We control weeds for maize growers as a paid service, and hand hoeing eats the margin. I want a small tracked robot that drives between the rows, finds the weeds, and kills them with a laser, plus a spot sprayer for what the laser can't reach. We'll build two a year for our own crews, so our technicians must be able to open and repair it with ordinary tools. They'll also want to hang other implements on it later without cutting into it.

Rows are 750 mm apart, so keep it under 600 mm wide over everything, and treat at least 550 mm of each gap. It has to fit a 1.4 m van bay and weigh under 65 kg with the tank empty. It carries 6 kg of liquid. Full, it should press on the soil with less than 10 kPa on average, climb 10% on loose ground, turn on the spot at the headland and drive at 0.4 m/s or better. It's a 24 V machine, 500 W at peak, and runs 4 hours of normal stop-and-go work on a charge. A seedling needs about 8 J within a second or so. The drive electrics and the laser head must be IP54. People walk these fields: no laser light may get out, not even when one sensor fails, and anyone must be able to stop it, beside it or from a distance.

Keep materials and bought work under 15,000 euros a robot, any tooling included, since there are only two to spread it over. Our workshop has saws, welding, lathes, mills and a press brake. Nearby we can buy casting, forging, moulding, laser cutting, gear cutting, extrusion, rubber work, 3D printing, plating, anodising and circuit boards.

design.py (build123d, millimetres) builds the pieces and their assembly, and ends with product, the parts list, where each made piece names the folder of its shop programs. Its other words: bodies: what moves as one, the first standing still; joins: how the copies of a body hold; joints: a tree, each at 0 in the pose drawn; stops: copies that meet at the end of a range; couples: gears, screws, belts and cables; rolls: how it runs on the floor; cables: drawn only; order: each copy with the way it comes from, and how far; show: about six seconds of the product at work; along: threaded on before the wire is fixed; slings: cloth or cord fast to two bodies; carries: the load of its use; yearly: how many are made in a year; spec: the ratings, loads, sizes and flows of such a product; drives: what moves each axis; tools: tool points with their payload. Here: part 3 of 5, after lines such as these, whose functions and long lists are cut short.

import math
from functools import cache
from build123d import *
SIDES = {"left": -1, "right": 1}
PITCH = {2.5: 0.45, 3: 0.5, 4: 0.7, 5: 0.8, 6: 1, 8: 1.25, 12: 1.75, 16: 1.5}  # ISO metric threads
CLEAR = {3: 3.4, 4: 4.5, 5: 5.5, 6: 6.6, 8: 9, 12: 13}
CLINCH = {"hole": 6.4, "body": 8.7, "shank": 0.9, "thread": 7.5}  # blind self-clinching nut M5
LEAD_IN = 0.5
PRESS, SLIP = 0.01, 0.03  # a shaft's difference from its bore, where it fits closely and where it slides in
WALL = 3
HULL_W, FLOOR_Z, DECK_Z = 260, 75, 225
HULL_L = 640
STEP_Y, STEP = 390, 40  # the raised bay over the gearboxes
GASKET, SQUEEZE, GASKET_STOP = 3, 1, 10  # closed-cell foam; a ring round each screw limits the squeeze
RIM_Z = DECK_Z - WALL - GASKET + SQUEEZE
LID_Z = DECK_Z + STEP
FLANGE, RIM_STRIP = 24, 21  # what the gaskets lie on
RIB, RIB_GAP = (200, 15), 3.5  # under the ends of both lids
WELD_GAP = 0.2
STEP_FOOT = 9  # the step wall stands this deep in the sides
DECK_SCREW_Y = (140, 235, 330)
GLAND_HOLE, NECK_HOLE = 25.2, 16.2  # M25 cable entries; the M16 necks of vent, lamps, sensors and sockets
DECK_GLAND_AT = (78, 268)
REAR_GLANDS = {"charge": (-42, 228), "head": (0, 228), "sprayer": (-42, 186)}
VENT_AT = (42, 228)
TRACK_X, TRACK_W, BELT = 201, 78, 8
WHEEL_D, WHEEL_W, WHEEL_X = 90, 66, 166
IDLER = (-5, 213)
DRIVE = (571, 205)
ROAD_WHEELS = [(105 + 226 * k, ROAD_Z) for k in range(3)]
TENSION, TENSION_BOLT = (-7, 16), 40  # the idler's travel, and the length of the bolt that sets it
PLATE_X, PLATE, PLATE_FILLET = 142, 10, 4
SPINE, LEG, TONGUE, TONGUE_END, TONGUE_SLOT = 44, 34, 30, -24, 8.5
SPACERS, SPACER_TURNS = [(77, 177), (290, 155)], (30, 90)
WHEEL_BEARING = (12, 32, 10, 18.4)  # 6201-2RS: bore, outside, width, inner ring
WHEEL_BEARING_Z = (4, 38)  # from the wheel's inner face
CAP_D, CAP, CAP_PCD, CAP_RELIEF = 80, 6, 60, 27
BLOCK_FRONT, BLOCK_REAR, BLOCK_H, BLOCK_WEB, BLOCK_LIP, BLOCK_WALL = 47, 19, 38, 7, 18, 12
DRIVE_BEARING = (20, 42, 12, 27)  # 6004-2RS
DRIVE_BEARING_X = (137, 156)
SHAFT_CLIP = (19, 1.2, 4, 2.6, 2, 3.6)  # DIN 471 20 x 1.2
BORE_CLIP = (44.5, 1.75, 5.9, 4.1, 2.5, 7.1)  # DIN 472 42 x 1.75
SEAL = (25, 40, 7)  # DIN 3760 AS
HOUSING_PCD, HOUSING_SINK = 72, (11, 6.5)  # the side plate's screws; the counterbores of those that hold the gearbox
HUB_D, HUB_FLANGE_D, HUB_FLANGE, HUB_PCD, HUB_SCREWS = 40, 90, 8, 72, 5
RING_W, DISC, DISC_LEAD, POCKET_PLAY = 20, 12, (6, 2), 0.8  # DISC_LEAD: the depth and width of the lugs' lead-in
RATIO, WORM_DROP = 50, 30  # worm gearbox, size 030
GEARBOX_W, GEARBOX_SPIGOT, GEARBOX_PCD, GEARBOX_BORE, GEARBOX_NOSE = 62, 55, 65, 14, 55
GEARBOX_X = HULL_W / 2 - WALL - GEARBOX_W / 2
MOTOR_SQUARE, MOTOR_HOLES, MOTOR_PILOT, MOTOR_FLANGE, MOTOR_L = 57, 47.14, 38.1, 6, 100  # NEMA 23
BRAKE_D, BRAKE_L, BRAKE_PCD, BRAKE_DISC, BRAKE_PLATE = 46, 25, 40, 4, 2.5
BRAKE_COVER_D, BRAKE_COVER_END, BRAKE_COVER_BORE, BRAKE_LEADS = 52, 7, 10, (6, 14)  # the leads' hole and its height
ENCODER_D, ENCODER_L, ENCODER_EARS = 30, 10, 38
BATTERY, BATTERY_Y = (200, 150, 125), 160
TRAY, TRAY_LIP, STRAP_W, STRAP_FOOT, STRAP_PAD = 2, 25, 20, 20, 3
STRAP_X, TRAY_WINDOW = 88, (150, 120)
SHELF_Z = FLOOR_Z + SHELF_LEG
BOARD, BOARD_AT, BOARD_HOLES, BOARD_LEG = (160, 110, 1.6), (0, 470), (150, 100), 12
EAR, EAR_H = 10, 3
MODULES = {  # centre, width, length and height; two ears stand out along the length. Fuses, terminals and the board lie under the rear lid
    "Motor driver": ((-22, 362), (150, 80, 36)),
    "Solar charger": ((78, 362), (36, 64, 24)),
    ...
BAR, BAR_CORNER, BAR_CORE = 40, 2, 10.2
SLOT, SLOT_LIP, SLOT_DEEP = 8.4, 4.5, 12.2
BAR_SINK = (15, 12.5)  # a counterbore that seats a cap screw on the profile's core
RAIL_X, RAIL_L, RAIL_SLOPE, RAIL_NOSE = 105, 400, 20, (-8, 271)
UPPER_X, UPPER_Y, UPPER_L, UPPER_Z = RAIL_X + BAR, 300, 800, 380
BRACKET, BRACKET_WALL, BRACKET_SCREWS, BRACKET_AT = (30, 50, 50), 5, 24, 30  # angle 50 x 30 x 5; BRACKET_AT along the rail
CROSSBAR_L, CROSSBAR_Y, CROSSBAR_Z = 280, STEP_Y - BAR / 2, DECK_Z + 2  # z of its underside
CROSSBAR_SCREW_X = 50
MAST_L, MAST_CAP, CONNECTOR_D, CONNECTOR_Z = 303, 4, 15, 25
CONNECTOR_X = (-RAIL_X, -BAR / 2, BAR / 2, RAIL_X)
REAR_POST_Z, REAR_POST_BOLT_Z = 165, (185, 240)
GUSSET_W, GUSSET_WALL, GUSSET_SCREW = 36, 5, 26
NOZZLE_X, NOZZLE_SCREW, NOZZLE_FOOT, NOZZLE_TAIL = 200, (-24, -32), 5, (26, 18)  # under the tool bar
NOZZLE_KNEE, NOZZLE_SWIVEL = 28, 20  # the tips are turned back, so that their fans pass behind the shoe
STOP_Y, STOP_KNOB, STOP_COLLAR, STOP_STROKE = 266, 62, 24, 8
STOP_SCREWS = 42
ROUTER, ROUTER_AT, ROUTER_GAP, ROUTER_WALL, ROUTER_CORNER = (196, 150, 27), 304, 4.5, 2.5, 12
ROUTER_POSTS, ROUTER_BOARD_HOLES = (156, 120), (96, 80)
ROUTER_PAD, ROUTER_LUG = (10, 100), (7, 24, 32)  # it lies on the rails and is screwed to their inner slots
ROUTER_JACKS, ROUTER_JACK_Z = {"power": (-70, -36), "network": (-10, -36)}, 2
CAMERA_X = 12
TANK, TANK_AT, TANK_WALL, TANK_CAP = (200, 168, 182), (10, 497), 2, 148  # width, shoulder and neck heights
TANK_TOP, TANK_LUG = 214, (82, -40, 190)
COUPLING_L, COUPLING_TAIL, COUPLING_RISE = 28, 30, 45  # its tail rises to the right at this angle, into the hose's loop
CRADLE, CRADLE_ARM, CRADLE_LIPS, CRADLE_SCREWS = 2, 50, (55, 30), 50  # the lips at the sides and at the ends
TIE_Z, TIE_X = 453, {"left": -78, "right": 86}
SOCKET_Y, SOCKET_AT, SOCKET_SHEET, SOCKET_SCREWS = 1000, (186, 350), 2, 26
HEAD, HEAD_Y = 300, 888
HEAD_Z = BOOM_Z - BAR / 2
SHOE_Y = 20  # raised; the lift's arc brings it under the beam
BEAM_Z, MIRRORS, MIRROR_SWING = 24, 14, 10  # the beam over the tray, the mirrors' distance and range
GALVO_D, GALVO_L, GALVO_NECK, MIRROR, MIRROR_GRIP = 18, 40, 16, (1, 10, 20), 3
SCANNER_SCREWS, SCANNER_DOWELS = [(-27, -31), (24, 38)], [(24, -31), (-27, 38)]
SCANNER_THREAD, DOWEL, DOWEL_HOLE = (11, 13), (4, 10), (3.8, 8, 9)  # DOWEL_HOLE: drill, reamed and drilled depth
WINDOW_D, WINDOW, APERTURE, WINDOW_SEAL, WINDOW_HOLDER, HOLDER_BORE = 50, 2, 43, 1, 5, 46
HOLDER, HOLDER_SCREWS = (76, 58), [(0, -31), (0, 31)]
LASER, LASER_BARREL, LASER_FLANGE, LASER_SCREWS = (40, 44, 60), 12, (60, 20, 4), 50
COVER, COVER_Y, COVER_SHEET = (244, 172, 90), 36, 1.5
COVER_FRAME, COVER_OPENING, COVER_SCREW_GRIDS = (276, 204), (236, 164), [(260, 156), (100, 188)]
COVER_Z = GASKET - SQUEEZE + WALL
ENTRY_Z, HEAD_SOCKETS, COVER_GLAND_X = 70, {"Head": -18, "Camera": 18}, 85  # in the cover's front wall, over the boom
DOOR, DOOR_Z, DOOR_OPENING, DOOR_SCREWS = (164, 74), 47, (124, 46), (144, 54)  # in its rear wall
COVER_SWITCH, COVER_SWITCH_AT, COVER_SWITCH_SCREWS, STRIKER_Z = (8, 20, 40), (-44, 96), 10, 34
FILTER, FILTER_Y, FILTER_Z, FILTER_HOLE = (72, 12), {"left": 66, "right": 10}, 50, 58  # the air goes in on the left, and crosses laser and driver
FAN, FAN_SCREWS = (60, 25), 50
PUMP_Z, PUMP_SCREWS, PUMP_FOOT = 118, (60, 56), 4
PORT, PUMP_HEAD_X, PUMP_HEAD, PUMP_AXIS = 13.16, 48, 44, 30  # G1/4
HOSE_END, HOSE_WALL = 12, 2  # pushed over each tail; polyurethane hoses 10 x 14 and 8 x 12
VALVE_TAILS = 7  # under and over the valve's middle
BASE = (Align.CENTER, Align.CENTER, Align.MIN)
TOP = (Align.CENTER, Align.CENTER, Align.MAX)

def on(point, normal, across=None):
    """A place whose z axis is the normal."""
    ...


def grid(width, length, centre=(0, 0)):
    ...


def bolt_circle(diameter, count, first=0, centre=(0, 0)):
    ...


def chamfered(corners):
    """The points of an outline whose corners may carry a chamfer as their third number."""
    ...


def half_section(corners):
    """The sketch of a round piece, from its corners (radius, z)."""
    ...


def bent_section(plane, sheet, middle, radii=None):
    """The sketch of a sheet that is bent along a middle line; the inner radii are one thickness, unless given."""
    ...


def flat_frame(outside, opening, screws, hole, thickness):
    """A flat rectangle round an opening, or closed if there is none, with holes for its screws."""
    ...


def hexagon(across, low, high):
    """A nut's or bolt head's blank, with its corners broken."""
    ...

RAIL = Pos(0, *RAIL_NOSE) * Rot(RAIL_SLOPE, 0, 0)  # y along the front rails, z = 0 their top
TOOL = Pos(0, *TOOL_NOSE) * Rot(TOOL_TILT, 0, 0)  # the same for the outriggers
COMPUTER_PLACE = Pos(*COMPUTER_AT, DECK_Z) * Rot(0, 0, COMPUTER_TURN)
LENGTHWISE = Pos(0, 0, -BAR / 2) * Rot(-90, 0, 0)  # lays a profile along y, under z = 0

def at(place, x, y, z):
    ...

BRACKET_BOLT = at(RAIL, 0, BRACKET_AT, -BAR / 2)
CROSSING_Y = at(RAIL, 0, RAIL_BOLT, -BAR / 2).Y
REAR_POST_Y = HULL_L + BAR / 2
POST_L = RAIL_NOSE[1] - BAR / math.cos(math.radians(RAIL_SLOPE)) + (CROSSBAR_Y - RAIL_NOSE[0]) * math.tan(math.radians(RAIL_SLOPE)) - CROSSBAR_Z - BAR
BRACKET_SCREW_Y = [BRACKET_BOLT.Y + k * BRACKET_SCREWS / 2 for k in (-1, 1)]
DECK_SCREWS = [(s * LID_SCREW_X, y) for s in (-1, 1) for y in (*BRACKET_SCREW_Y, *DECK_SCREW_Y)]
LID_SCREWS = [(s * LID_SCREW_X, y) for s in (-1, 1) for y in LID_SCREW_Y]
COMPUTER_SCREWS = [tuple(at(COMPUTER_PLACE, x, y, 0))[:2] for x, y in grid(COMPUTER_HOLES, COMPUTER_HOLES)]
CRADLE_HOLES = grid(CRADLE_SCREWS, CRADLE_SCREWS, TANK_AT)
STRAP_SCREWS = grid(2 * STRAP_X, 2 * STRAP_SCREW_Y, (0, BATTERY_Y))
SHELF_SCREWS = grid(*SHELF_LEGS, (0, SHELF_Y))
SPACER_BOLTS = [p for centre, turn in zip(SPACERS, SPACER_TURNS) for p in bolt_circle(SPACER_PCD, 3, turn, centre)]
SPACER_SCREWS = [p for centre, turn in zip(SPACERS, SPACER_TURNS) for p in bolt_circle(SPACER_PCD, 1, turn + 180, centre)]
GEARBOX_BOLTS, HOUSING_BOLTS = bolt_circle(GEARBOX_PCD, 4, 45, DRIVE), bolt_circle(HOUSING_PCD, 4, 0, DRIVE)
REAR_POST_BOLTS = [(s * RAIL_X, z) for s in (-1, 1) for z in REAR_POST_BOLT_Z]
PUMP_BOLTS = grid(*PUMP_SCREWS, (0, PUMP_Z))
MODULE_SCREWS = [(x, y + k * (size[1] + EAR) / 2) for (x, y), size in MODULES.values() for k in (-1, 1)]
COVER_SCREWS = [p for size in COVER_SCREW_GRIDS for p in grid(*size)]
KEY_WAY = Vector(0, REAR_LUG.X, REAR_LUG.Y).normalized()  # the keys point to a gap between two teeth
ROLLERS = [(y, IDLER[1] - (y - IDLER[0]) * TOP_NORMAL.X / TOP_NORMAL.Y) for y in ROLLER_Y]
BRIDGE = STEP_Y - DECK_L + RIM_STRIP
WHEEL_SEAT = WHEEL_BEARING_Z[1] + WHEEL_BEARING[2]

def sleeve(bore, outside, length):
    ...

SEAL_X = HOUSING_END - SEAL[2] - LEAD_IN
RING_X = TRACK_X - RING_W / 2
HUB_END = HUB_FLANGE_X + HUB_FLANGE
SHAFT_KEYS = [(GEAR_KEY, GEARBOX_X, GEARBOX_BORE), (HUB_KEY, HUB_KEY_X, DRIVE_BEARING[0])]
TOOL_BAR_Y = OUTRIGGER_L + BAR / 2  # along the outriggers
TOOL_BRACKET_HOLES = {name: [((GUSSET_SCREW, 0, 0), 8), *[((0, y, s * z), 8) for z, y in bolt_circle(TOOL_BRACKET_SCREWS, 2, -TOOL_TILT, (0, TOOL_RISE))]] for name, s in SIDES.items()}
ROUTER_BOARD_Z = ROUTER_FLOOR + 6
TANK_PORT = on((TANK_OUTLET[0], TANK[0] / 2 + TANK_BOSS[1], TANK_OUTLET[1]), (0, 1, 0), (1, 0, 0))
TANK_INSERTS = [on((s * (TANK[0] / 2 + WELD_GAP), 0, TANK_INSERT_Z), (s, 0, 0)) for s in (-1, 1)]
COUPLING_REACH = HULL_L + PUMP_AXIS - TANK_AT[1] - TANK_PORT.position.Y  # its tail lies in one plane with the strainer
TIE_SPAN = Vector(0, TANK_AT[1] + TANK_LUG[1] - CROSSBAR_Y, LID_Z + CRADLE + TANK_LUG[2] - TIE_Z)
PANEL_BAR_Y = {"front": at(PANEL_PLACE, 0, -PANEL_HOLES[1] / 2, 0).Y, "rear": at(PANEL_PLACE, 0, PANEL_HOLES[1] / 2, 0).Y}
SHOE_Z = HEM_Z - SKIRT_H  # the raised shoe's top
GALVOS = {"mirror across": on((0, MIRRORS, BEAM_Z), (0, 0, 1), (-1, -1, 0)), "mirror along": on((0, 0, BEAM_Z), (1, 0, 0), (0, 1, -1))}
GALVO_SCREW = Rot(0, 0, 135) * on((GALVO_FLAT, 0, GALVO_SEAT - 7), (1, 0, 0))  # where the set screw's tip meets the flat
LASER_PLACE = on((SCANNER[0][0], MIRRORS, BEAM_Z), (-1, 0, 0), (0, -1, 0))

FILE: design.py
def make_galvanometer_rotor():
    with BuildPart() as rotor:
        tip = MIRROR[2] / 2 - MIRROR_GRIP
        with Locations((0, 0, tip)):
            Cylinder(1.5, GALVO_NECK + GALVO_L - 5 - tip, align=BASE)
        with Locations((0, 0, GALVO_NECK + GALVO_L / 2)):
            Cylinder(3, 20)
        Box(*MIRROR, mode=Mode.SUBTRACT)  # the slot that the mirror is bonded in
    return rotor.part


def make_laser():
    """z = 0 lies on the scanner block, and the beam leaves along -z."""
    width, height, length = LASER
    with BuildPart() as laser:
        Box(*LASER, align=BASE)
        with Locations((0, height / 2, length)):
            with GridLocations(7, 0, 5, 1):
                Box(3.5, 9, length - LASER_FLANGE[2], align=(Align.CENTER, Align.MAX, Align.MAX), mode=Mode.SUBTRACT)
        Box(*LASER_FLANGE, align=BASE)
        with Locations(bolt_circle(LASER_SCREWS, 2)):
            Hole(CLEAR[4] / 2)
        Cylinder((LASER_BARREL - SLIP) / 2, LASER_BARREL, align=TOP)
        chamfer(laser.edges().sort_by(Axis.Z)[0], LEAD_IN)
    return laser.part


def make_window():
    with BuildPart() as window:
        Cylinder(WINDOW_D / 2, WINDOW, align=BASE)
    return window.part


def make_window_seal():
    return sleeve(APERTURE, WINDOW_D, WINDOW_SEAL)


WINDOW_ROOM, WINDOW_SEAT = WINDOW + 0.8 * WINDOW_SEAL, WINDOW_D + 0.4


def make_window_holder():
    with BuildPart() as holder:
        with BuildSketch():
            SlotOverall(*HOLDER, rotation=90)
            Circle(HOLDER_BORE / 2, mode=Mode.SUBTRACT)
            with Locations(HOLDER_SCREWS):
                Circle(CLEAR[4] / 2, mode=Mode.SUBTRACT)
        extrude(amount=-WINDOW_HOLDER)
        Cylinder(WINDOW_SEAT / 2, WINDOW_ROOM, align=TOP, mode=Mode.SUBTRACT)
    return holder.part


def make_panel_light(diameter, length):
    """A sealed lamp, camera, sensor or vent with an M16 neck, which points to -z."""
    with BuildPart() as unit:
        revolve(half_section([(0, -14), (8, -14, LEAD_IN), (8, 0), (diameter / 2, 0), (diameter / 2, length, 2), (diameter / 2 - 4, length), (diameter / 2 - 4, length - 1), (0, length - 1)]), Axis.Z)
    return unit.part


COVER_FRONT = on((0, COVER_Y - COVER[1] / 2, ENTRY_Z), (0, -1, 0), (1, 0, 0))
COVER_REAR = on((0, COVER_Y + COVER[1] / 2, DOOR_Z), (0, 1, 0), (-1, 0, 0))
COVER_SIDES = {name: on((s * COVER[0] / 2, FILTER_Y[name], FILTER_Z), (s, 0, 0), (0, s, 0)) for name, s in SIDES.items()}
STRIKER, STRIKER_AT = 16, (-COVER_SWITCH_AT[0], STRIKER_Z - DOOR_Z)  # the screw in the door that works the cover switch: its length and place


def make_cover_switch():
    with BuildPart() as switch:
        Box(*COVER_SWITCH, align=BASE)
        with Locations((0, COVER_REAR.position.Y + COVER_Z - STRIKER - COVER_SWITCH_AT[1], STRIKER_Z)):  # its plunger, which the door holds in
            Box(6, 8, 6, align=(Align.CENTER, Align.MAX, Align.CENTER))
        with Locations(bolt_circle(COVER_SWITCH_SCREWS, 2, 90)):
            Cylinder(3 / 2, 7, align=BASE, mode=Mode.SUBTRACT)
    return switch.part


def make_head_cover():
    """Its corners are welded, and so is its rim to the frame."""
    width, length, height = COVER
    side, end, roof = (width - COVER_SHEET) / 2, (length - COVER_SHEET) / 2, COVER_Z + height - COVER_SHEET / 2
    with BuildPart() as cover:
        for plane, middle, wall, span in ((Plane.XZ.offset(-COVER_Y), 0, side, length), (Plane.YZ, COVER_Y, end, width)):
            line = [(middle - wall, COVER_Z), (middle - wall, roof), (middle + wall, roof), (middle + wall, COVER_Z)]
            extrude(bent_section(plane, COVER_SHEET, line), amount=span / 2 - 2 * COVER_SHEET, both=True)
        with Locations([(0, COVER_Y + s * end, COVER_Z) for s in (-1, 1)]):  # the walls meet at the corners
            Box(width - 2 * (COVER_SHEET + WELD_GAP), COVER_SHEET, height - 2 * COVER_SHEET, align=BASE)
        with Locations([(s * side, COVER_Y, COVER_Z) for s in (-1, 1)]):
            Box(COVER_SHEET, length - 2 * (COVER_SHEET + WELD_GAP), height - 2 * COVER_SHEET, align=BASE)
        with BuildSketch(Plane(COVER_FRONT)):
            with Locations([(x, 0) for x in HEAD_SOCKETS.values()]):
                Circle(NECK_HOLE / 2)
            with Locations((COVER_GLAND_X, 0)):
                Circle(GLAND_HOLE / 2)
        with BuildSketch(Plane(COVER_REAR)):
            RectangleRounded(*DOOR_OPENING, WALL)
            with Locations(grid(*DOOR_SCREWS)):
                Circle(CLINCH["hole"] / 2)
        with BuildSketch(*map(Plane, COVER_SIDES.values())):
            Circle(FILTER_HOLE / 2)
            with Locations(grid(FAN_SCREWS, FAN_SCREWS)):
                Circle(CLEAR[4] / 2)
        extrude(amount=-COVER_SHEET, mode=Mode.SUBTRACT)
    return cover.part


def make_cover_frame():
    return flat_frame(COVER_FRAME, COVER_OPENING, COVER_SCREWS, CLEAR[5], WALL)


def make_cover_gasket():
    return flat_frame(COVER_FRAME, COVER_OPENING, COVER_SCREWS, GASKET_STOP + 2 * WELD_GAP, GASKET)


def make_cover_door():
    return flat_frame(DOOR, None, [*grid(*DOOR_SCREWS), STRIKER_AT], CLEAR[5], WALL)


def make_door_gasket():
    return flat_frame(DOOR, DOOR_OPENING, grid(*DOOR_SCREWS), GASKET_STOP + 2 * WELD_GAP, GASKET)


def make_air_filter():
    """Its mat lies behind the louvres; not drawn"""
    size, depth = FILTER
    with BuildPart() as grille:
        with BuildSketch():
            RectangleRounded(size, size, 5)
            with GridLocations(0, 8, 1, 5):
                Rectangle(42, 5, mode=Mode.SUBTRACT)
        extrude(amount=depth)
        Cylinder(FILTER_HOLE / 2, depth - 3, align=BASE, mode=Mode.SUBTRACT)
        with Locations(grid(FAN_SCREWS, FAN_SCREWS)):
            Cylinder(4 / 2, depth - 2, align=BASE, mode=Mode.SUBTRACT)
    return grille.part


def make_fan():
    """Frame, hub and struts; its blades aren't drawn"""
    size, depth = FAN
    with BuildPart() as fan:
        with BuildSketch():
            RectangleRounded(size, size, 4)
            Circle(size / 2 - 1.5, mode=Mode.SUBTRACT)
            Circle(13)
            for turn in (0, 90):
                Rectangle(size, 2, rotation=turn)
            with Locations(grid(FAN_SCREWS, FAN_SCREWS)):
                Circle(CLEAR[4] / 2, mode=Mode.SUBTRACT)
        extrude(amount=depth)
    return fan.part


CONNECTOR = (2, 10, 48)  # a round M16 connector: its flange, the end of its front thread, the end of its plug


def make_round_socket():
    flange, nose, _ = CONNECTOR
    with BuildPart() as socket:
        revolve(half_section([(0, -14), (8, -14, LEAD_IN), (8, 0), (10, 0), (10, flange), (8, flange), (8, nose, LEAD_IN), (0, nose)]), Axis.Z)
    return socket.part


def make_round_plug():
    flange, nose, end = CONNECTOR
    with BuildPart() as plug:
        revolve(half_section([(8, flange + 2), (10, flange + 2, LEAD_IN), (10, 20, LEAD_IN), (8.5, 20), (8.5, end, 2), (0, end), (0, nose), (8, nose)]), Axis.Z)
    return plug.part


# Sprayer

INLET, OUTLET = on((PUMP_HEAD_X, -PUMP_HEAD / 2, PUMP_AXIS), (0, -1, 0)), Pos(PUMP_HEAD_X, 0, PUMP_AXIS + PUMP_HEAD / 2)


def make_pump():  # z = 0 lies on the hull's rear wall, -y is up
    with BuildPart() as pump:
        with BuildSketch():
            RectangleRounded(PUMP_SCREWS[0] + 14, PUMP_SCREWS[1] + 14, 5)
            with Locations(grid(*PUMP_SCREWS)):
                Circle(CLEAR[5] / 2, mode=Mode.SUBTRACT)
        extrude(amount=PUMP_FOOT)
        Box(44, 30, 14, align=BASE)
        with Locations(on((-15, 0, PUMP_AXIS), (1, 0, 0))):
            Cylinder(21, 96)
        with Locations((PUMP_HEAD_X, 0, PUMP_AXIS)):
            Box(32, PUMP_HEAD, PUMP_HEAD)
        with Locations(INLET, OUTLET):
            Cylinder(PORT / 2, 11, align=TOP, mode=Mode.SUBTRACT)
    return pump.part


def make_strainer():  # its halves screw apart at the collar
    with BuildPart() as strainer:
        revolve(half_section([(3, -9), (PORT / 2, -9, LEAD_IN), (PORT / 2, 0), (15, 0, 2), (15, 14), (17, 14, 1), (17, 24, 1), (15, 24), (15, 40, 4), (5, 40), (5, 58, 1), (3, 58), (3, 36), (12, 36), (12, 4), (3, 4)]), Axis.Z)
    return strainer.part


def make_hose_tee():
    with BuildPart() as tee:
        Cylinder(PORT / 2, 9, align=TOP)
        add(hexagon(17, 0, 6))
        Cylinder(6, 22, align=BASE)
        with Locations(on((0, 0, 15), (1, 0, 0))):
            Cylinder(4, 48)
            Hole(2.5)
        with Locations((0, 0, 15)):
            Cylinder(2.5, 24, align=TOP, mode=Mode.SUBTRACT)
    return tee.part


def make_valve():
    """It lies against the hanger at y = 0, the ribbed coil on top."""
    with BuildPart() as valve:
        with Locations((0, 13, 0)):
            Box(24, 26, 24)
            revolve(half_section([(0, 12), (9, 12), (9, 34, 1.5), (0, 34)]).moved(Pos(0, 13, 0)), Axis((0, 13, 0), (0, 0, 1)))
            with Locations((0, 0, 17), (0, 0, 23), (0, 0, 29)):
                Cylinder(10.5, 3.5)
        with Locations([on((0, 26, z), (0, 1, 0)) for z in (-VALVE_TAILS, VALVE_TAILS)]):  # hose tails
            Cylinder(4, 14, align=BASE)
            Cylinder(2.5, 28, mode=Mode.SUBTRACT)
        with Locations(on((0, 0, 0), (0, 1, 0))):
            Cylinder(5 / 2, 10, align=BASE, mode=Mode.SUBTRACT)
    return valve.part


def make_nozzle():  # z = 0 lies under the tool bar
    reach, drop = NOZZLE_TAIL
    knee = Pos(0, 0, -NOZZLE_KNEE) * Rot(NOZZLE_SWIVEL, 0, 0)
    with BuildPart() as nozzle:
        with BuildSketch():
            SlotCenterPoint(Vector(NOZZLE_SCREW) / 2, NOZZLE_SCREW, 22)
            with Locations(NOZZLE_SCREW):
                Circle(CLEAR[6] / 2, mode=Mode.SUBTRACT)
        extrude(amount=-NOZZLE_FOOT)
        Cylinder(10, NOZZLE_KNEE, align=TOP)
        with Locations(knee):
            Sphere(11)
            Cylinder(9, 10, align=TOP)
            with Locations((0, 0, -10)):
                Cylinder(13, 8, align=TOP)
                Cone(4, 7, 18, align=TOP)
            Cylinder(1, 28, align=TOP, mode=Mode.SUBTRACT)
        with Locations(on((0, 0, -drop), (0, -1, 0))):
            Cylinder(4, reach, align=BASE)
            Cylinder(2.5, reach, align=BASE, mode=Mode.SUBTRACT)
        with Locations((0, 0, 2 - drop)):
            Cylinder(2, NOZZLE_KNEE + 3 - drop, align=TOP, mode=Mode.SUBTRACT)
    return nozzle.part


def make_hose_clamp(tail):
    """An ear clamp, drawn with the end of the hose that it squeezes onto a tail"""
    hose = tail / 2 + HOSE_WALL
    with BuildPart() as clamp:
        Cylinder(hose, HOSE_END, align=TOP)
        with Locations((0, 0, -HOSE_END / 2)):
            Cylinder(hose + 0.6, 7)
            with Locations((hose + 1, 0)):
                Box(4, 4, 7)
        Hole(tail / 2)
    return clamp.part


# Standard parts

CAP_HEAD = {3: (5.5, 2.5), 4: (7, 3), 5: (8.5, 4), 6: (10, 5), 8: (13, 6), 12: (18, 10)}  # ISO 4762: head, key
BUTTON_HEAD = {3: (5.7, 2), 4: (7.6, 2.5), 5: (9.5, 3), 6: (10.5, 4), 8: (14, 5)}  # ISO 7380
NUT = {5: (8, 4.7, 6.2), 6: (10, 5.2, 7), 8: (13, 6.8, 9.2), 12: (18, 6, 6), 16: (24, 8, 8)}  # across flats, height, height with its nylon ring
SCREW_KINDS = {"Cap screw": "ISO4762", "Button screw": "ISO7380", "Sunk screw": "ISO10642", "Hexagon bolt": "ISO4017", "Set screw": "ISO4026", "Tapping screw": "TAPPING"}


def screw_size(name):
    kind, _, size = name.rpartition(" ")
    return kind, *(float(n) for n in size.lstrip("M").split("x"))


def make_screw(name):
    kind, d, length = screw_size(name)
    r, shank = d / 2, [(0, -length), (d / 2, -length, min(0.12 * d, 0.6))]
    with BuildPart() as screw:
        if kind == "Cap screw":
            head, key = CAP_HEAD[d]
            revolve(half_section([*shank, (r, 0), (head / 2, 0), (head / 2, d, 0.08 * d), (0, d)]), Axis.Z)
        elif kind == "Button screw":
            head, key = BUTTON_HEAD[d]
            with BuildSketch(Plane.XZ):
                with BuildLine():
                    Polyline(*chamfered([(0.65 * key, 0.55 * d), (0, 0.55 * d), *shank, (r, 0), (head / 2, 0), (head / 2, 0.08 * d)]))
                    RadiusArc((head / 2, 0.08 * d), (0.65 * key, 0.55 * d), -0.75 * head)
                make_face()
            revolve(axis=Axis.Z)
        elif kind == "Sunk screw":
            key = BUTTON_HEAD[d][1]
            revolve(half_section([*shank, (r, -0.62 * d), (1.12 * d, 0), (0, 0)]), Axis.Z)
        elif kind == "Tapping screw":
            key = 0.6 * d
            revolve(half_section([(0, -length), (0.1 * d, -length), (r, 0.8 * d - length), (r, 0), (0.95 * d, 0), (0.95 * d, 0.83 * d, 0.3 * d), (0, 0.83 * d)]), Axis.Z)
        else:
            key = r if kind == "Set screw" else 0
            revolve(half_section([*shank, (r, 0), (0, 0)]), Axis.Z)
            if kind == "Hexagon bolt":
                add(hexagon(NUT[d][0], 0, 0.66 * d))
        if key:
            with BuildSketch(Plane.XY.offset(screw.part.bounding_box().max.Z)):
                RegularPolygon(key / 2, 6, major_radius=False)
            extrude(amount=-0.4 * d, mode=Mode.SUBTRACT)
    return screw.part


def make_nut(d, locking=False):
    across, height, with_ring = NUT[d]
    with BuildPart() as nut:
        add(hexagon(across, 0, height))
        if locking:
            with Locations((0, 0, height)):
                Cone(0.47 * across, 0.4 * across, with_ring - height, align=BASE)
        Hole(d / 2)
    return nut.part


def make_thin_nut(d):
    with BuildPart() as nut:
        add(hexagon(NUT[d][0], 0, d / 2))
        Hole(d / 2)
    return nut.part


def make_clinch_nut():
    """The sheet flows into an undercut of its shank; drawn plain and joined as pressed"""
    with BuildPart() as nut:
        Cylinder(CLINCH["body"] / 2, 2.3, align=BASE)
        with Locations((0, 0, -CLINCH["shank"])):
            Cylinder(CLINCH["hole"] / 2, 11.2, align=BASE)
            Cylinder(5 / 2, CLINCH["thread"], align=BASE, mode=Mode.SUBTRACT)
    return nut.part

def make_slot_nut(thread):
    with BuildPart() as nut:
        with BuildSketch(Plane.YZ.offset(-8)):
            half = [(3.9, 1.2), (3.9, 0), (6.75, 0), (6.75, -4), (4.35, -6.4)]
            Polygon(*[(-y, z) for y, z in half], *reversed(half), align=None)
        extrude(amount=22)
        with Locations((11.65, 0, -5.95)):  # the sprung ball
            Sphere(1.75)
        Hole(thread / 2)
    return nut.part


def make_inner_ring(bore, outside, width, ring):
    return sleeve(bore, ring, width)


def make_outer_ring(bore, outside, width, ring):
    return sleeve(ring + 0.6, outside, width)


def make_shaft_circlip(groove, thickness, lug, width, hole, gap):
    inner, across = groove / 2, gap / 2 + hole
    with BuildPart() as ring:
        with BuildSketch():
            with Locations((0, 0.2 * width)):
                Circle(inner + 0.8 * width)
            with Locations((0, -0.6 * inner)):
                Rectangle(gap + 4 * hole, inner + lug, align=(Align.CENTER, Align.MAX))
            Circle(inner + lug, mode=Mode.INTERSECT)
            Circle(inner, mode=Mode.SUBTRACT)
            Rectangle(gap, inner + 2 * lug, align=(Align.CENTER, Align.MAX), mode=Mode.SUBTRACT)
            with Locations([(s * across, -math.sqrt((inner + lug - hole) ** 2 - across**2)) for s in (-1, 1)]):
                Circle(hole / 2, mode=Mode.SUBTRACT)
        extrude(amount=thickness)
    return ring.part


def make_bore_circlip(groove, thickness, lug, width, hole, gap):
    outer, across = groove / 2, gap / 2 + hole
    with BuildPart() as ring:
        with BuildSketch():
            Circle(outer)
            with Locations((0, -0.2 * width)):
                Circle(outer - 0.8 * width, mode=Mode.SUBTRACT)
            with Locations((0, -outer)):
                Rectangle(gap + 4 * hole, 2 * lug + 1)
            Circle(outer, mode=Mode.INTERSECT)
            Rectangle(gap, 2 * outer, align=(Align.CENTER, Align.MAX), mode=Mode.SUBTRACT)
            with Locations([(s * across, -math.sqrt((outer - lug + hole) ** 2 - across**2)) for s in (-1, 1)]):
                Circle(hole / 2, mode=Mode.SUBTRACT)
        extrude(amount=thickness)
    return ring.part


def make_shaft_seal():
    r, h, w = SEAL[0] / 2, (SEAL[1] - SEAL[0]) / 2, SEAL[2]
    ring = [(0.93, 0), (1, 0.1), (1, 0.9), (0.93, 1), (0.76, 1), (0.72, 0.95), (0.72, 0.28)]
    lips = [(0.3, 0.28), (0.25, 0.42), (0.3, 0.56), (0.3, 0.95), (0.23, 0.95), (0, 0.72), (0.205, 0.28), (0.2, 0.18), (0, 0.1), (0, 0.04), (0.22, 0)]
    with BuildPart() as seal:
        revolve(half_section([*[(r + a * h, b * w) for a, b in ring], *[(r + a * w, b * w) for a, b in lips]]), Axis.Z)
    return seal.part


def make_key(width, length, *depths):
    with BuildPart() as key:
        with BuildSketch():
            SlotOverall(length, width)
        extrude(amount=width)
    return key.part


def make_gland():
    """It comes apart round leads that have their plugs on, and its slit insert grips each of them; drawn whole, with the insert closed"""
    with BuildPart() as gland:
        revolve(half_section([(0, -10), (12.5, -10, 0.7), (12.5, 7), (13.8, 7), (13.8, 26, 3), (0, 26)]), Axis.Z)
        add(hexagon(29, 0, 5.5))
        add(hexagon(29, 6.5, 16))
        with BuildSketch(Plane.XY.offset(16)):
            Circle(9)
        extrude(amount=-26, mode=Mode.SUBTRACT)
    return gland.part


def make_gland_nut():
    with BuildPart() as nut:
        add(hexagon(32, 0, 6))
        Hole(12.5)
    return nut.part


def make_dowel():
    with BuildPart() as pin:
        Cylinder(DOWEL[0] / 2, DOWEL[1], align=BASE)
        chamfer(pin.edges().filter_by(GeomType.CIRCLE), 0.4)
    return pin.part


# Layout: where each copy lies, which body carries it, and the order in which they go together.
# Screws in metal threads are set with medium threadlocker. Those that pass the hull's skin, and the flanges of the
# bearing housings, are bedded in sealant; the screws of the lids, the cradle and the pump end in blind nuts.

PLACES, BODIES = {}, {"frame": []}
JOINS, JOINTS, COUPLES, STOPS, DRIVES, ORDER = [], [], [], [], [], []
UP, DOWN, FRONT, REAR = (0, 0, 1), (0, 0, -1), (0, -1, 0), (0, 1, 0)
FLIP, OUT = Rot(0, 180, 0), (0, 0, 220)  # OUT: up through the open hull
WASHERS = {6: (6.4, 12, 1.6), 8: (8.4, 16, 1.6), 12: (13, 24, 2.5)}  # ISO 7089: bore, outside, thickness
HEAVY_WASHER, SPROCKET_WASHER = (8.4, 23, 4), (6.4, 17, 3)  # DIN 6340 M8 and M6
LOAD_WASHER = (8.4, 30, 4)  # bridges a slot's lips and bears on the profile's solid corners


def put(piece, *places, body="frame"):
    """Sets copies of a piece and returns their names."""
    placed = PLACES.setdefault(piece, [])
    names = [f"{piece}-{len(placed) + k + 1}" for k in range(len(places))]
    placed += places
    BODIES.setdefault(body, []).extend(names)
    return names


def axis_of(place):
    return tuple(round(n, 6) for n in Plane(place).z_dir)


def come(copies, way, travel=80):
    return {"put": copies, "from": way, "travel": travel}


def fix(piece, *places, body="frame", travel=40, then=()):
    """A step in which copies come in along their own z axis, a screw by its length; then: the moves that lead on out of the hull."""
    if piece.rpartition(" ")[0] in SCREW_KINDS:
        travel = screw_size(piece)[2] + 2
    names, way = put(piece, *places, body=body), axis_of(places[0])
    return {"put": names, "path": [tuple(Vector(way) * travel), *then]} if then else come(names, way, travel)


def group(name, steps, *path):
    """What is built aside, and the moves that lead from its place outward."""
    return [{"group": name, "steps": steps}, {"put": [f"@{name}"], "path": [tuple(move) for move in path]}]


def join(kind, piece, others):
    JOINS.extend([other, piece[0], kind] for other in others)


def lifted(places, height):
    return [place * Pos(0, 0, height) for place in places]


def washered(screw, seats, **more):
    d = int(screw_size(screw)[1])
    return [fix(f"Washer M{d}", *seats, travel=10, **more), fix(screw, *lifted(seats, WASHERS[d][2]), **more)]


def nutted(d, seats, then=()):
    return [fix(f"Washer M{d}", *seats, travel=22, then=then), fix(f"Lock nut M{d}", *lifted(seats, WASHERS[d][2]), travel=22, then=then)]


def slot_nuts(thread, faces):
    """Nuts under the lips of a slot; each face's z axis points out of the profile, its x axis along the slot."""
    return put(f"Slot nut M{thread}", *lifted(faces, -SLOT_LIP))


def with_nuts(name, bar, nuts, end, length, *path):
    """A profile whose nuts are slid in from one end before it goes to its place."""
    return group(name, [{"put": bar}, come(nuts, end, length + 20)], *path)


def glands(faces, wall=WALL, then=()):
    return [fix("Cable gland", *faces), fix("Gland nut", *[face * Pos(0, 0, -wall) * FLIP for face in faces], travel=40, then=then)]


def clamps(tail, *tips):
    """Hose clamps on the tails of a fitting; each tip is the copy, and a place whose z axis points out of the tail."""
    steps = [fix(f"Hose clamp {tail}", tip, travel=HOSE_END + 2) for _, tip in tips]
    JOINS.extend([step["put"][0], fitting, "clamp"] for step, (fitting, _) in zip(steps, tips))
    return steps


def ribs(lid, top, start, end):
    """The two ribs under a lid, just inside the opening that it closes."""
    names = put("Lid rib", *[on((0, y + WALL / 2, top - WALL - RIB[1] / 2), FRONT, (1, 0, 0)) for y in (start + RIB_GAP, end - RIB_GAP)])
    join("weld", lid, names)
    return come(names, DOWN)


def rear_wall(x, z):
    return on((x, HULL_L, z), REAR, (1, 0, 0))


def hinge(name, parent, place, **more):
    return {"name": name, "type": "hinge", "on": parent, "moves": name, "at": tuple(place.position), "axis": (1, 0, 0), **more}


def lay_hull():  # TIG welded
    belly = put("Hull belly", Location())
    pump_nuts = fix("Clinch nut", *[rear_wall(x, z) * Pos(0, 0, -WALL) * FLIP for x, z in PUMP_BOLTS])
    join("press", belly, pump_nuts["put"])
    ORDER.extend([{"put": belly}, pump_nuts])
    sides = []
    for name, s in SIDES.items():
        side = put(f"{name.capitalize()} hull side", Location())
        nuts = fix("Clinch nut", *[on((x, y, rim - WALL), DOWN) for rim, screws in ((RIM_Z, DECK_SCREWS), (RIM_Z + STEP, LID_SCREWS)) for x, y in screws if s * x > 0])
        join("press", side, nuts["put"])
        ORDER.extend(group(f"{name} hull side", [{"put": side}, nuts], (s * 60, 0, 0)))
        sides += side
    wall = put("Step wall", on((0, STEP_Y + WALL, RIM_Z - STEP_FOOT), FRONT, (1, 0, 0)))
    strips = put("Rim strip", *[Pos(0, y + k * RIM_STRIP / 2, rim - WALL) for y, k, rim in
                                ((WALL, 1, RIM_Z), (STEP_Y + WALL, 1, RIM_Z + STEP), (HULL_L - WALL, -1, RIM_Z + STEP))])
    bridge = put("Bridge", Pos(0, STEP_Y - BRIDGE / 2, RIM_Z - WALL))
    join("weld", belly, [*sides, strips[0], strips[2]])
    join("weld", wall, [*sides, *bridge, strips[1]])
    ORDER.extend([come(wall, UP), come(strips + bridge, UP)])


def lay_rear_wall():
    vent, pump = rear_wall(*VENT_AT), rear_wall(0, PUMP_Z)
    inside = Pos(0, 0, -WALL) * FLIP
    bolts = [rear_wall(x, z) for x, z in REAR_POST_BOLTS]
    ORDER.extend([
        *glands([rear_wall(*spot) for spot in REAR_GLANDS.values()], then=[OUT]),
        fix("Vent plug", vent), fix("Thin nut M16", vent * inside, then=[OUT]),
        fix("Pump", pump), fix("Button screw M5x12", *[pump * Pos(x, y, PUMP_FOOT) for x, y in grid(*PUMP_SCREWS)]),
        fix("Strainer", pump * INLET), fix("Hose tee", pump * OUTLET), *clamps(10, ("Strainer-1", pump * INLET * Pos(0, 0, 56))),
        *clamps(8, *[("Hose tee-1", pump * OUTLET * on((s * 24, 0, 15), (s, 0, 0), UP)) for s in (-1, 1)]),
        come(put("Rear post", *[Pos(s * RAIL_X, REAR_POST_Y, REAR_POST_Z) for s in (-1, 1)]), REAR),
        fix("Cap screw M8x45", *lifted(bolts, BAR - BAR_SINK[1]))])
    for s in (-1, 1):
        ORDER.extend(nutted(8, [bolt * inside for bolt in bolts if s * bolt.position.X > 0], then=[(0, -20, 0), (-s * 20, 0, 0), OUT]))


def lay_gearmotor(name, s):
    """Gearbox, motor, brake and encoder, built aside; the stator and the rotor drive the worm wheel."""
    drive, rotor = f"{name} drive", f"{name} rotor"
    centre = Vector(s * GEARBOX_X, *DRIVE)
    motor = on(centre + (0, -GEARBOX_NOSE, -WORM_DROP), REAR, (1, 0, 0))
    brake = motor * Pos(0, 0, -MOTOR_L) * FLIP
    encoder = brake * Pos(0, 0, BRAKE_L + BRAKE_COVER_END)
    wheel, worm = put("Worm wheel", on(centre, (s, 0, 0), KEY_WAY), body=drive), put("Worm", motor, body=rotor)
    stator, shaft = put("Motor stator", motor), put("Motor rotor", motor, body=rotor)
    ring = put("Encoder ring", encoder, body=rotor)
    ORDER.extend(group(f"{name} gearmotor", [
        {"put": [*put("Gearbox case", Pos(centre)), *wheel, *worm]},
        come(stator + shaft, FRONT),
        fix("Cap screw M4x16", *[motor * Pos(x, y, -MOTOR_FLANGE) * FLIP for x, y in grid(MOTOR_HOLES, MOTOR_HOLES)]),
        come([*put("Brake body", brake), *put("Brake plate", brake), *put("Brake disc", brake, body=rotor)], FRONT),
        fix("Brake cover", brake), fix("Cap screw M3x40", *[encoder * Pos(x, y) for x, y in bolt_circle(BRAKE_PCD, 3, 90)]),
        come(put("Encoder body", encoder) + ring, FRONT),
        fix("Button screw M3x8", *[encoder * Pos(x, y, EAR_H) for x, y in bolt_circle(ENCODER_EARS, 2)]),
    ], (-s * 28, 0, 0), (0, 0, -40), (0, -290, 0), OUT))
    join("press", shaft, ring)  # a push-on hub
    JOINTS.append(hinge(rotor, "frame", motor, axis=REAR))
    COUPLES.append({"follows": rotor, "drive": drive, "ratio": RATIO, "between": worm + wheel, "unit": True})
    DRIVES.append({"joint": drive, "by": stator + shaft, "rated": 13, "peak": 25, "speed": 360, "brake": True})


def lay_drive_shaft(name, s):
    drive, inward, outward = f"{name} drive", (-s, 0, 0), (s, 0, 0)
    fixed, turning = on((0, *DRIVE), outward, REAR), on((0, *DRIVE), outward, KEY_WAY)
    shaft, housing = put("Drive shaft", turning, body=drive), put("Bearing housing", fixed)
    bearings = [put("Drive bearing inner ring", turning * Pos(0, 0, x), body=drive) + put("Drive bearing outer ring", fixed * Pos(0, 0, x)) for x in DRIVE_BEARING_X]
    seal = put("Shaft seal", fixed * Pos(0, 0, SEAL_X + SEAL[2]) * FLIP)
    keys = [fix(piece, turning * on((diameter / 2 - size[2], 0, middle), (1, 0, 0), UP), body=drive, travel=10) for piece, (size, middle, diameter) in zip(("Gear key", "Hub key"), SHAFT_KEYS)]
    spindle = group(f"{name} spindle", [
        {"put": shaft}, come(bearings[1], inward, 120), come(put("Drive sleeve", turning * Pos(0, 0, DRIVE_BEARING_X[0] + DRIVE_BEARING[2]), body=drive), inward, 120),
        come(bearings[0], inward, 120), come(put("Shaft circlip", turning * Pos(0, 0, DRIVE_BEARING_X[0] - SHAFT_CLIP[1]), body=drive), inward, 120),
    ], (-s * 120, 0, 0))
    ORDER.extend(group(f"{name} bearing housing", [
        {"put": housing}, *spindle, come(put("Bore circlip", fixed * Pos(0, 0, DRIVE_BEARING_X[0] - BORE_CLIP[1])), inward, 120), come(seal, outward), *keys,
    ], (s * 120, 0, 0)))
    ORDER.append(fix("Cap screw M6x20", *[on((s * (PLATE_X - HOUSING_SINK[1]), y, z), outward, REAR) for y, z in GEARBOX_BOLTS]))  # housing and gearbox now hold each other on the wall
    join("press", shaft, [inner for inner, _ in bearings])
    join("press", housing, seal)
    JOINTS.append(hinge(drive, "frame", Pos(s * TRACK_X, *DRIVE)))


def lay_wheel(name, s, centre, carrier="frame"):
    """A wheel on its stub axle, built aside: each bearing is pressed into the hub by its outer ring. Returns the steps and the wheel."""
    kind = "Wheel" if carrier == "frame" else "Idler"
    place, outward = on((s * WHEEL_X, *centre), (s, 0, 0), REAR), (s, 0, 0)
    hub, wheel = put(f"{kind} hub", place, body=name), put("Wheel", place, body=name)
    bearings = [put("Wheel bearing inner ring", place * Pos(0, 0, z), body=carrier) + put("Wheel bearing outer ring", place * Pos(0, 0, z), body=name) for z in WHEEL_BEARING_Z]
    between = place * Pos(0, 0, WHEEL_BEARING_Z[0] + WHEEL_BEARING[2])
    steps = [{"put": hub}, come(bearings[0], outward), come(put(f"{kind} axle", place, body=carrier), (-s, 0, 0)),
             fix("Wheel sleeve", between, body=carrier, travel=60), fix("Hub sleeve", between, body=name, travel=60), come(bearings[1], outward),
             fix("Axle circlip", place * Pos(0, 0, WHEEL_SEAT), body=carrier), come(wheel, outward),
             fix("Cap screw M6x20" if kind == "Wheel" else "Sunk screw M6x20", *[place * Pos(x, y, -CAP) * FLIP for x, y in bolt_circle(CAP_PCD, 4, 45)], body=name)]
    join("press", hub, [outer for _, outer in bearings])
    JOINTS.append(hinge(name, carrier, Pos(s * TRACK_X, *centre)))
    return group(name, steps, (s * 30, 0, 0)), wheel


def lay_track_frame(name, s):
    """Returns each wheel by its joint."""
    outward, slide, jack = (s, 0, 0), f"{name} tension", f"{name} tension bolt"

    def outside(x, y, z):
        return on((s * x, y, z), outward, REAR)

    plate = put("Side plate", on((s * (PLATE_X + PLATE / 2) - PLATE / 2, 0, 0), (1, 0, 0), REAR))
    spacers = put("Frame spacer", *[outside(HULL_W / 2, *centre) * Rot(0, 0, s * turn) for centre, turn in zip(SPACERS, SPACER_TURNS)])
    steps, wheels = [{"put": plate}, come(spacers, (-s, 0, 0)), fix("Button screw M5x18", *[outside(PLATE_X + PLATE, y, z) for y, z in SPACER_SCREWS])], {}
    centres = {f"{name} {kind} {k + 1}": centre for kind, row in (("road wheel", ROAD_WHEELS), ("roller", ROLLERS)) for k, centre in enumerate(row)}
    for joint, centre in centres.items():
        built, wheels[joint] = lay_wheel(joint, s, centre)
        steps += built
    for screw, row in (("Button screw M8x20", ROAD_WHEELS), ("Hexagon bolt M8x20", ROLLERS)):  # hexagon heads where only an open spanner passes the hull
        seats = [outside(PLATE_X, *centre) * FLIP for centre in row]
        steps += [fix("Heavy washer", *seats), fix(screw, *lifted(seats, HEAVY_WASHER[2]))]

    block_place, seat = outside(PLATE_X + PLATE, *IDLER), outside(PLATE_X, *IDLER) * FLIP
    front = block_place * on((-BLOCK_FRONT, 0, -PLATE / 2), (-1, 0, 0))
    block = put(f"{name.capitalize()} idler block", block_place, body=slide)
    built, wheels[f"{name} idler"] = lay_wheel(f"{name} idler", s, IDLER, slide)
    washer, screw = fix("Heavy washer", seat, body=slide, travel=20), fix("Hexagon bolt M8x25", seat * Pos(0, 0, HEAVY_WASHER[2]), body=slide)
    bolt = put(f"Hexagon bolt M8x{TENSION_BOLT}", front * Pos(0, 0, TENSION_BOLT - BLOCK_FRONT + IDLER[0] - TONGUE_END), body=jack)
    steps += [come(block, outward), *built, washer, screw,
              *group(jack, [{"put": bolt}, come(put("Thin nut M8", front, body=jack), REAR)], (0, -40, 0))]
    JOINTS.append({"name": slide, "type": "slide", "on": "frame", "moves": slide, "at": tuple(block_place.position), "axis": REAR, "range": TENSION,
                   "after": {jack: 13 * 360}, "holds_by": block + plate})
    JOINTS.append({"name": jack, "type": "screw", "on": slide, "moves": jack, "at": tuple(front.position), "axis": FRONT, "pitch": PITCH[8], "range": (0, 23 * 360), "comes_out": True})
    STOPS.extend([{"joint": slide, "at": TENSION[0], "between": screw["put"] + plate}, {"joint": slide, "at": TENSION[1], "between": block + plate}])

    ORDER.extend([
        *group(f"{name} track frame", steps, (s * 120, 0, 0)),
        fix("Cap screw M6x20", *[outside(PLATE_X + PLATE, y, z) for y, z in HOUSING_BOLTS]),
        fix("Button screw M8x40", *[outside(PLATE_X + PLATE, y, z) for y, z in SPACER_BOLTS]),
        *nutted(8, [outside(HULL_W / 2 - WALL, y, z) * FLIP for y, z in SPACER_BOLTS])])
    return wheels


def lay_sprocket(name, s):
    """The key carries the torque; the end screw only holds the hub against its shoulder."""
    drive, inward = f"{name} drive", (-s, 0, 0)
    shaft = on((0, *DRIVE), (s, 0, 0), KEY_WAY)
    hub = put("Sprocket hub", shaft, body=drive)
    outer, inner = put("Sprocket disc", shaft * Pos(0, 0, RING_X + RING_W), shaft * Pos(0, 0, RING_X) * Rot(180, 0, 0), body=drive)
    ring = put("Sprocket ring", shaft * Pos(0, 0, RING_X), body=drive)
    seats = [shaft * Pos(x, y, RING_X - DISC) * FLIP for x, y in bolt_circle(HUB_PCD, HUB_SCREWS)]
    ORDER.extend([
        *group(f"{name} sprocket", [{"put": hub}, come([outer], inward), come(ring, inward), come([inner], inward),
                                    fix("Sprocket washer", *seats, body=drive), fix("Cap screw M6x55", *lifted(seats, SPROCKET_WASHER[2]), body=drive)], (s * 80, 0, 0)),
        fix("Heavy washer", shaft * Pos(0, 0, HUB_END), body=drive), fix("Button screw M8x20", shaft * Pos(0, 0, HUB_END + HEAVY_WASHER[2]), body=drive)])
    return ring


def lay_electrics():
    shelf = put("Electronics plate", Pos(0, 0, SHELF_Z))
    legs = come(put("Standoff M4", *[Pos(x, y, SHELF_Z + WALL) * FLIP for x, y in SHELF_SCREWS]), UP)
    posts = come(put("Standoff M3", *[Pos(x, y, SHELF_Z) for x, y in grid(*BOARD_HOLES, BOARD_AT)]), DOWN)
    join("press", shelf, legs["put"] + posts["put"])
    tray = FLOOR_Z + WALL
    straps = put("Battery strap", *[Pos(s * STRAP_X, BATTERY_Y, tray + TRAY) for s in (-1, 1)])
    pads = put("Strap pad", *[Pos(s * STRAP_X, BATTERY_Y, tray + TRAY + BATTERY[2] - 1) for s in (-1, 1)])  # self-adhesive, squeezed by a third
    JOINS.extend([pad, strap, "glue"] for pad, strap in zip(pads, straps))
    ORDER.extend([
        *group("electronics", [
            {"put": shelf}, legs, posts, *[fix(name, Pos(*centre, SHELF_Z + WALL)) for name, (centre, _) in MODULES.items()],
            fix("Button screw M3x6", *[Pos(x, y, SHELF_Z + WALL + EAR_H) for x, y in MODULE_SCREWS]),
            fix("Control board", Pos(*BOARD_AT, SHELF_Z + BOARD_LEG)),
            fix("Button screw M3x8", *[Pos(x, y, SHELF_Z + BOARD_LEG + BOARD[2]) for x, y in grid(*BOARD_HOLES, BOARD_AT)]),
        ], (0, -245, 0), (0, 0, 45), (0, -40, 0), OUT),
        fix("Button screw M4x8", *[Pos(x, y, FLOOR_Z) * FLIP for x, y in SHELF_SCREWS]),
        fix("Battery tray", Pos(0, BATTERY_Y, tray), travel=200), fix("Battery", Pos(0, BATTERY_Y, tray + TRAY), travel=200),
        *group("straps", [{"put": straps}, come(pads, DOWN, 20)], OUT),
        fix("Button screw M6x16", *[Pos(x, y, FLOOR_Z) * FLIP for x, y in STRAP_SCREWS]),
        fix("Lock nut M6", *[Pos(x, y, tray + 2 * TRAY) for x, y in STRAP_SCREWS], travel=200)])


def lay_deck():
    """For the battery it lifts off on the slack of its leads, once the front rails are off with the router on them (four bolts)."""
    deck = put("Front deck", Pos(0, 0, DECK_Z - WALL))
    stop = Pos(0, STOP_Y, DECK_Z - WALL)
    switch, plunger = put("Stop switch", stop), put("Stop plunger", stop, body="stop button")
    brackets = put("Rail bracket", *[on((s * HULL_W / 2, BRACKET_BOLT.Y, DECK_Z), (0, s, 0), (-s, 0, 0)) for s in (-1, 1)])
    ORDER.extend([
        fix("Deck gasket", Pos(0, 0, RIM_Z)), fix("Gasket stop", *[Pos(x, y, RIM_Z) for x, y in DECK_SCREWS]),
        *group("deck", [
            {"put": deck}, ribs(deck, DECK_Z, WALL + RIM_STRIP, STEP_Y - BRIDGE),
            fix("Computer", COMPUTER_PLACE), fix("Button screw M4x8", *[Pos(x, y, DECK_Z - WALL) * FLIP for x, y in COMPUTER_SCREWS]),
            come(switch + plunger, DOWN), fix("Button screw M5x12", *[stop * Pos(x, y, WALL) for x, y in bolt_circle(STOP_SCREWS, 2)]),
            fix("Stop knob", stop, body="stop button"), *glands([Pos(*DECK_GLAND_AT, DECK_Z)]),
        ], (0, 0, 120)),
        come(brackets, UP),
        fix("Button screw M5x18", *[Pos(x, y, DECK_Z + BRACKET_WALL) for x, y in DECK_SCREWS if y in BRACKET_SCREW_Y]),
        fix("Button screw M5x12", *[Pos(x, y, DECK_Z) for x, y in DECK_SCREWS if y in DECK_SCREW_Y])])
    JOINTS.append({"name": "stop button", "type": "slide", "on": "frame", "moves": "stop button", "at": tuple(stop.position), "axis": UP, "range": (-STOP_STROKE, 0), "holds_by": switch + plunger})
    STOPS.extend({"joint": "stop button", "at": end, "between": plunger + switch} for end in (-STOP_STROKE, 0))


def gusset_faces(corner, first, second):
    """Where the screws of a gusset's two legs meet the profiles; the first leg lies across its slot."""
    return corner * Pos(first, 0, 0) * Rot(0, 0, 90), corner * on((0, 0, second), (1, 0, 0), UP)


def lay_mast():
    """Crossbar, mast and front posts; returns the faces of the posts' gussets."""
    top = CROSSBAR_Z + BAR
    seats = [on((s * CROSSBAR_SCREW_X, STEP_Y, CROSSBAR_Z + BAR / 2), REAR, (1, 0, 0)) for s in (-1, 1)]
    corners = [on((s * (RAIL_X + BAR / 2), CROSSBAR_Y, UPPER_Z - BAR / 2), DOWN, (s, 0, 0)) for s in (-1, 1)]
    faces = [gusset_faces(corner, BAR / 2, GUSSET_SCREW) for corner in corners]
    ties = [on((s * BAR, CROSSBAR_Y, TIE_Z), (s, 0, 0), UP) for s in (-1, 1)]
    mast, cap = put("Mast", Pos(0, CROSSBAR_Y, top)), put("Mast cap", Pos(0, CROSSBAR_Y, top + MAST_L))
    camera = put("Row camera", Pos(CAMERA_X, CROSSBAR_Y - BAR / 2, top + MAST_L + MAST_CAP))
    ORDER.extend(group("mast", [
        {"put": put("Crossbar", on((-CROSSBAR_L / 2, CROSSBAR_Y, CROSSBAR_Z + BAR / 2), (1, 0, 0), REAR))}, come(slot_nuts(8, seats), (1, 0, 0), CROSSBAR_L),
        come(mast, UP), come(put("Front post", *[Pos(s * RAIL_X, CROSSBAR_Y, top) for s in (-1, 1)]), UP),
        fix("Bolt connector", *[on((x, CROSSBAR_Y, top + CONNECTOR_Z - 0.1), FRONT, UP) for x in CONNECTOR_X], travel=50),
        fix("Cap screw M8x60", *[Pos(x, CROSSBAR_Y, CROSSBAR_Z + BAR_SINK[1]) * FLIP for x in CONNECTOR_X]),
        come(slot_nuts(8, [post for _, post in faces]), UP, POST_L), come(slot_nuts(6, ties), UP, MAST_L), come(cap, UP), come(camera, UP),
    ], (0, 0, 80)))
    ORDER.extend(washered("Cap screw M8x16", lifted(seats, WALL), then=[(0, 30, 0), OUT]))
    for face in ties:  # the posts that the tank is tied to, of class 12.9
        stud = put("Cap screw M6x60", face * Pos(0, 0, 60 - SLOT_DEEP + 1))
        back = tuple(-n for n in axis_of(face))
        ORDER.extend(group(stud[0], [{"put": stud}, come(put("Nut M6", face * Pos(0, 0, WASHERS[6][2])), back), come(put("Washer M6", face), back)], Vector(axis_of(face)) * 20))
    join("press", mast, cap)  # its pegs are ribbed; drawn plain
    join("clamp", cap, camera)  # its own hinged clip; drawn rigid
    return corners, faces


TANK_PLACE = Pos(*TANK_AT, LID_Z + CRADLE)
TANK_ELBOW = TANK_PLACE * TANK_PORT * Rot(0, 0, -90 - COUPLING_RISE)
TANK_TAIL = TANK_ELBOW * on((0, COUPLING_TAIL, COUPLING_REACH), (0, 1, 0), (1, 0, 0))


def lay_tank():
    """The tank is uncoupled and lifted out to be rinsed; the lid under it opens on the fuses, the terminals and the control board."""
    tank, lid = put("Tank", TANK_PLACE), put("Rear lid", Pos(0, 0, LID_Z - WALL))
    socket, elbow = put("Coupling socket", TANK_PLACE * TANK_PORT), put("Coupling plug", TANK_ELBOW)
    nuts = fix("Clinch nut", *[on((x, y, LID_Z - WALL), DOWN) for x, y in CRADLE_HOLES])
    join("press", lid, nuts["put"])
    ties = put("Cable tie", *[on((x, CROSSBAR_Y, TIE_Z), (1, 0, 0), TIE_SPAN) for x in TIE_X.values()])
    ORDER.extend([
        fix("Lid gasket", Pos(0, 0, RIM_Z + STEP), travel=200), fix("Gasket stop", *[Pos(x, y, RIM_Z + STEP) for x, y in LID_SCREWS]),
        *group("lid", [{"put": lid}, ribs(lid, LID_Z, STEP_Y + WALL + RIM_STRIP, HULL_L - WALL - RIM_STRIP), nuts], (0, 0, 60), (400, 0, 0)),
        fix("Button screw M5x12", *[Pos(x, y, LID_Z) for x, y in LID_SCREWS]),
        fix("Tank cradle", Pos(*TANK_AT, LID_Z), travel=200), fix("Button screw M5x10", *[Pos(x, y, LID_Z + CRADLE) for x, y in CRADLE_HOLES]),
        come(tank + put("Tank cap", TANK_PLACE * Pos(0, 0, TANK_TOP)), UP, 320), *[fix("Button screw M5x10", TANK_PLACE * insert * Pos(0, 0, CRADLE)) for insert in TANK_INSERTS],
        {"put": ties, "in_place": "tied"}, come(socket + elbow, REAR), *clamps(10, (elbow[0], TANK_TAIL))])
    join("tie", tank, ties)
    JOINS.extend([tie, stud, "tie"] for tie, stud in zip(ties, ("Cap screw M6x60-1", "Cap screw M6x60-2")))


def tool_corner(s):
    """The place of a tool bracket: on the tool bar, against an upper rail's inner face."""
    return TOOL * on((s * (UPPER_X - BAR / 2), TOOL_BAR_Y, 0), (0, s, 0), (-s, 0, 0))


def lay_rails(corners, gussets):
    """Returns the seats of the router, the panel's bars, the tool brackets and the socket."""
    seats = {"router": [], "panel": [], "tool": [], "socket": [on((UPPER_X + BAR / 2, SOCKET_Y, UPPER_Z), (1, 0, 0), REAR)]}
    for (name, s), corner, faces in zip(SIDES.items(), corners, gussets):
        outward = (s, 0, 0)
        foot, router = RAIL * on((s * (RAIL_X + BAR / 2), BRACKET_AT, -BAR / 2), outward, REAR), RAIL * on((s * (RAIL_X - BAR / 2), ROUTER_AT, -BAR / 2), (-s, 0, 0), REAR)
        panel = [on((s * UPPER_X, y, UPPER_Z + BAR / 2), UP, REAR) for y in PANEL_BAR_Y.values()]
        tool = [on(at(tool_corner(s), *spot), (-s, 0, 0), REAR) for spot, _ in TOOL_BRACKET_HOLES[name][1:]]
        bolts = [on((s * (UPPER_X + BAR / 2), y, UPPER_Z), outward) for y in (CROSSING_Y, REAR_POST_Y)]
        nuts = [bolt * Pos(0, 0, -2 * BAR) * FLIP for bolt in bolts]
        ORDER.extend([
            *with_nuts(f"{name} front rail", put("Front rail", RAIL * Pos(s * RAIL_X, 0, 0) * LENGTHWISE), slot_nuts(8, [foot]) + slot_nuts(6, [router]), axis_of(RAIL * LENGTHWISE), RAIL_L, (0, -80, 0)),
            fix("Hexagon bolt M8x16", foot * Pos(0, 0, BRACKET_WALL)),  # for an open spanner, beside the track
            *with_nuts(f"{name} upper rail", put("Upper rail", Pos(s * UPPER_X, UPPER_Y, UPPER_Z + BAR / 2) * LENGTHWISE),
                       slot_nuts(8, [faces[0], *tool]) + slot_nuts(6, panel + (seats["socket"] if s > 0 else [])), REAR, UPPER_L, (s * 80, 0, 0)),
            fix("Load washer", *bolts, travel=10), fix("Cap screw M8x100", *lifted(bolts, LOAD_WASHER[2])),
            fix("Load washer", *nuts, travel=22), fix("Lock nut M8", *lifted(nuts, LOAD_WASHER[2]), travel=22),
            come(put("Gusset", corner), outward), *[fix("Button screw M8x16", face * Pos(0, 0, GUSSET_WALL)) for face in faces]])
        seats["router"].append(router)
        seats["panel"] += panel
        seats["tool"].append(tool)
    return seats


def lay_router(seats):
    place = RAIL * Pos(0, ROUTER_AT, 0)
    board = put("Router board", place)
    plugs = [name for kind, jack in ROUTER_JACKS.items() for name in put(f"{kind.capitalize()} plug", place * Pos(*jack, ROUTER_JACK_Z))]
    join("press", board, plugs)  # the jacks' spring contacts and the network plug's latch hold them
    ORDER.extend(group("router", [
        {"put": put("Router base", place)}, come(board, axis_of(RAIL)),
        fix("Tapping screw 2.9x9.5", *[place * Pos(x, y, ROUTER_BOARD_Z + BOARD[2]) for x, y in grid(*ROUTER_BOARD_HOLES)]),
        fix("Router cover", place), fix("Tapping screw 2.9x9.5", *[place * Pos(x, y, ROUTER_GAP) * FLIP for x, y in grid(*ROUTER_POSTS)]),
        come(plugs, axis_of(RAIL * FLIP)),
    ], Vector(axis_of(RAIL)) * 80))
    for s, seat in zip(SIDES.values(), lifted(seats, ROUTER_LUG[0])):
        ORDER.extend(washered("Button screw M6x20", [seat], then=[(-s * 30, 0, -30), (0, -320, 0)]))


HEAD_PLACE = Pos(0, HEAD_Y, HEAD_Z)


def on_tray(points, height=0):
    return [HEAD_PLACE * Pos(x, y, height) for x, y in points]


def under_tray(points, depth=0):
    return [place * FLIP for place in on_tray(points, -WALL - depth)]


def lay_scanner():
    """Block, galvanometers and laser are one unit, which two dowels place on the tray; returns its steps."""
    block, laser = put("Scanner block", HEAD_PLACE), HEAD_PLACE * LASER_PLACE
    dowels = come(put("Dowel", *on_tray(SCANNER_DOWELS, -WALL)), DOWN, 20)
    join("press", block, dowels["put"])
    steps = [{"put": block}, dowels]
    for name, place in GALVOS.items():
        place = HEAD_PLACE * place
        parts, plate = put("Galvanometer", place) + put("Galvanometer rotor", place, body=name), put("Scan mirror", place, body=name)
        way = Vector(axis_of(place))
        steps += [*group(name, [{"put": parts}, come(plate, tuple(-way), 20)], way * 80), fix("Set screw M4x20", place * GALVO_SCREW * Pos(0, 0, 20))]
        join("glue", plate, parts[1:])
        JOINTS.append(hinge(name, "frame", place, axis=axis_of(place), range=(-MIRROR_SWING, MIRROR_SWING)))
        DRIVES.append({"joint": name, "by": parts, "rated": 0.01, "peak": 0.04, "speed": 4000, "brake": False})
    return [*steps, fix("Laser", laser), fix("Cap screw M4x12", *[laser * Pos(x, y, LASER_FLANGE[2]) for x, y in bolt_circle(LASER_SCREWS, 2)])]


def lay_cover():
    """The head's cover with its fan, filters and sockets; returns its steps."""
    front, inside = HEAD_PLACE * COVER_FRONT, Pos(0, 0, -COVER_SHEET) * FLIP
    left, right = (HEAD_PLACE * side for side in COVER_SIDES.values())
    cover, frame = put("Head cover", HEAD_PLACE), put("Cover frame", HEAD_PLACE * Pos(0, COVER_Y, COVER_Z - WALL))
    nuts = fix("Clinch nut", *[HEAD_PLACE * COVER_REAR * Pos(x, y) * inside for x, y in grid(*DOOR_SCREWS)])
    join("press", cover, nuts["put"])
    join("weld", frame, cover)
    return [{"put": cover}, nuts, come(frame, DOWN), fix("Air filter", left), fix("Air filter", right), fix("Fan", left * inside),
            fix("Cap screw M4x35", *[left * inside * Pos(x, y, FAN[1]) for x, y in grid(FAN_SCREWS, FAN_SCREWS)]),
            fix("Button screw M4x8", *[right * inside * Pos(x, y) for x, y in grid(FAN_SCREWS, FAN_SCREWS)], then=[(-20, 0, 0), (0, 0, -120)]),
            *[fix(f"{name} socket", front * Pos(x, 0)) for name, x in HEAD_SOCKETS.items()], fix("Thin nut M16", *[front * Pos(x, 0) * inside for x in HEAD_SOCKETS.values()]),
            *glands([front * Pos(COVER_GLAND_X, 0)], COVER_SHEET)]

SHOE_PLACE = HEAD_PLACE * Pos(0, SHOE_Y, SHOE_Z)
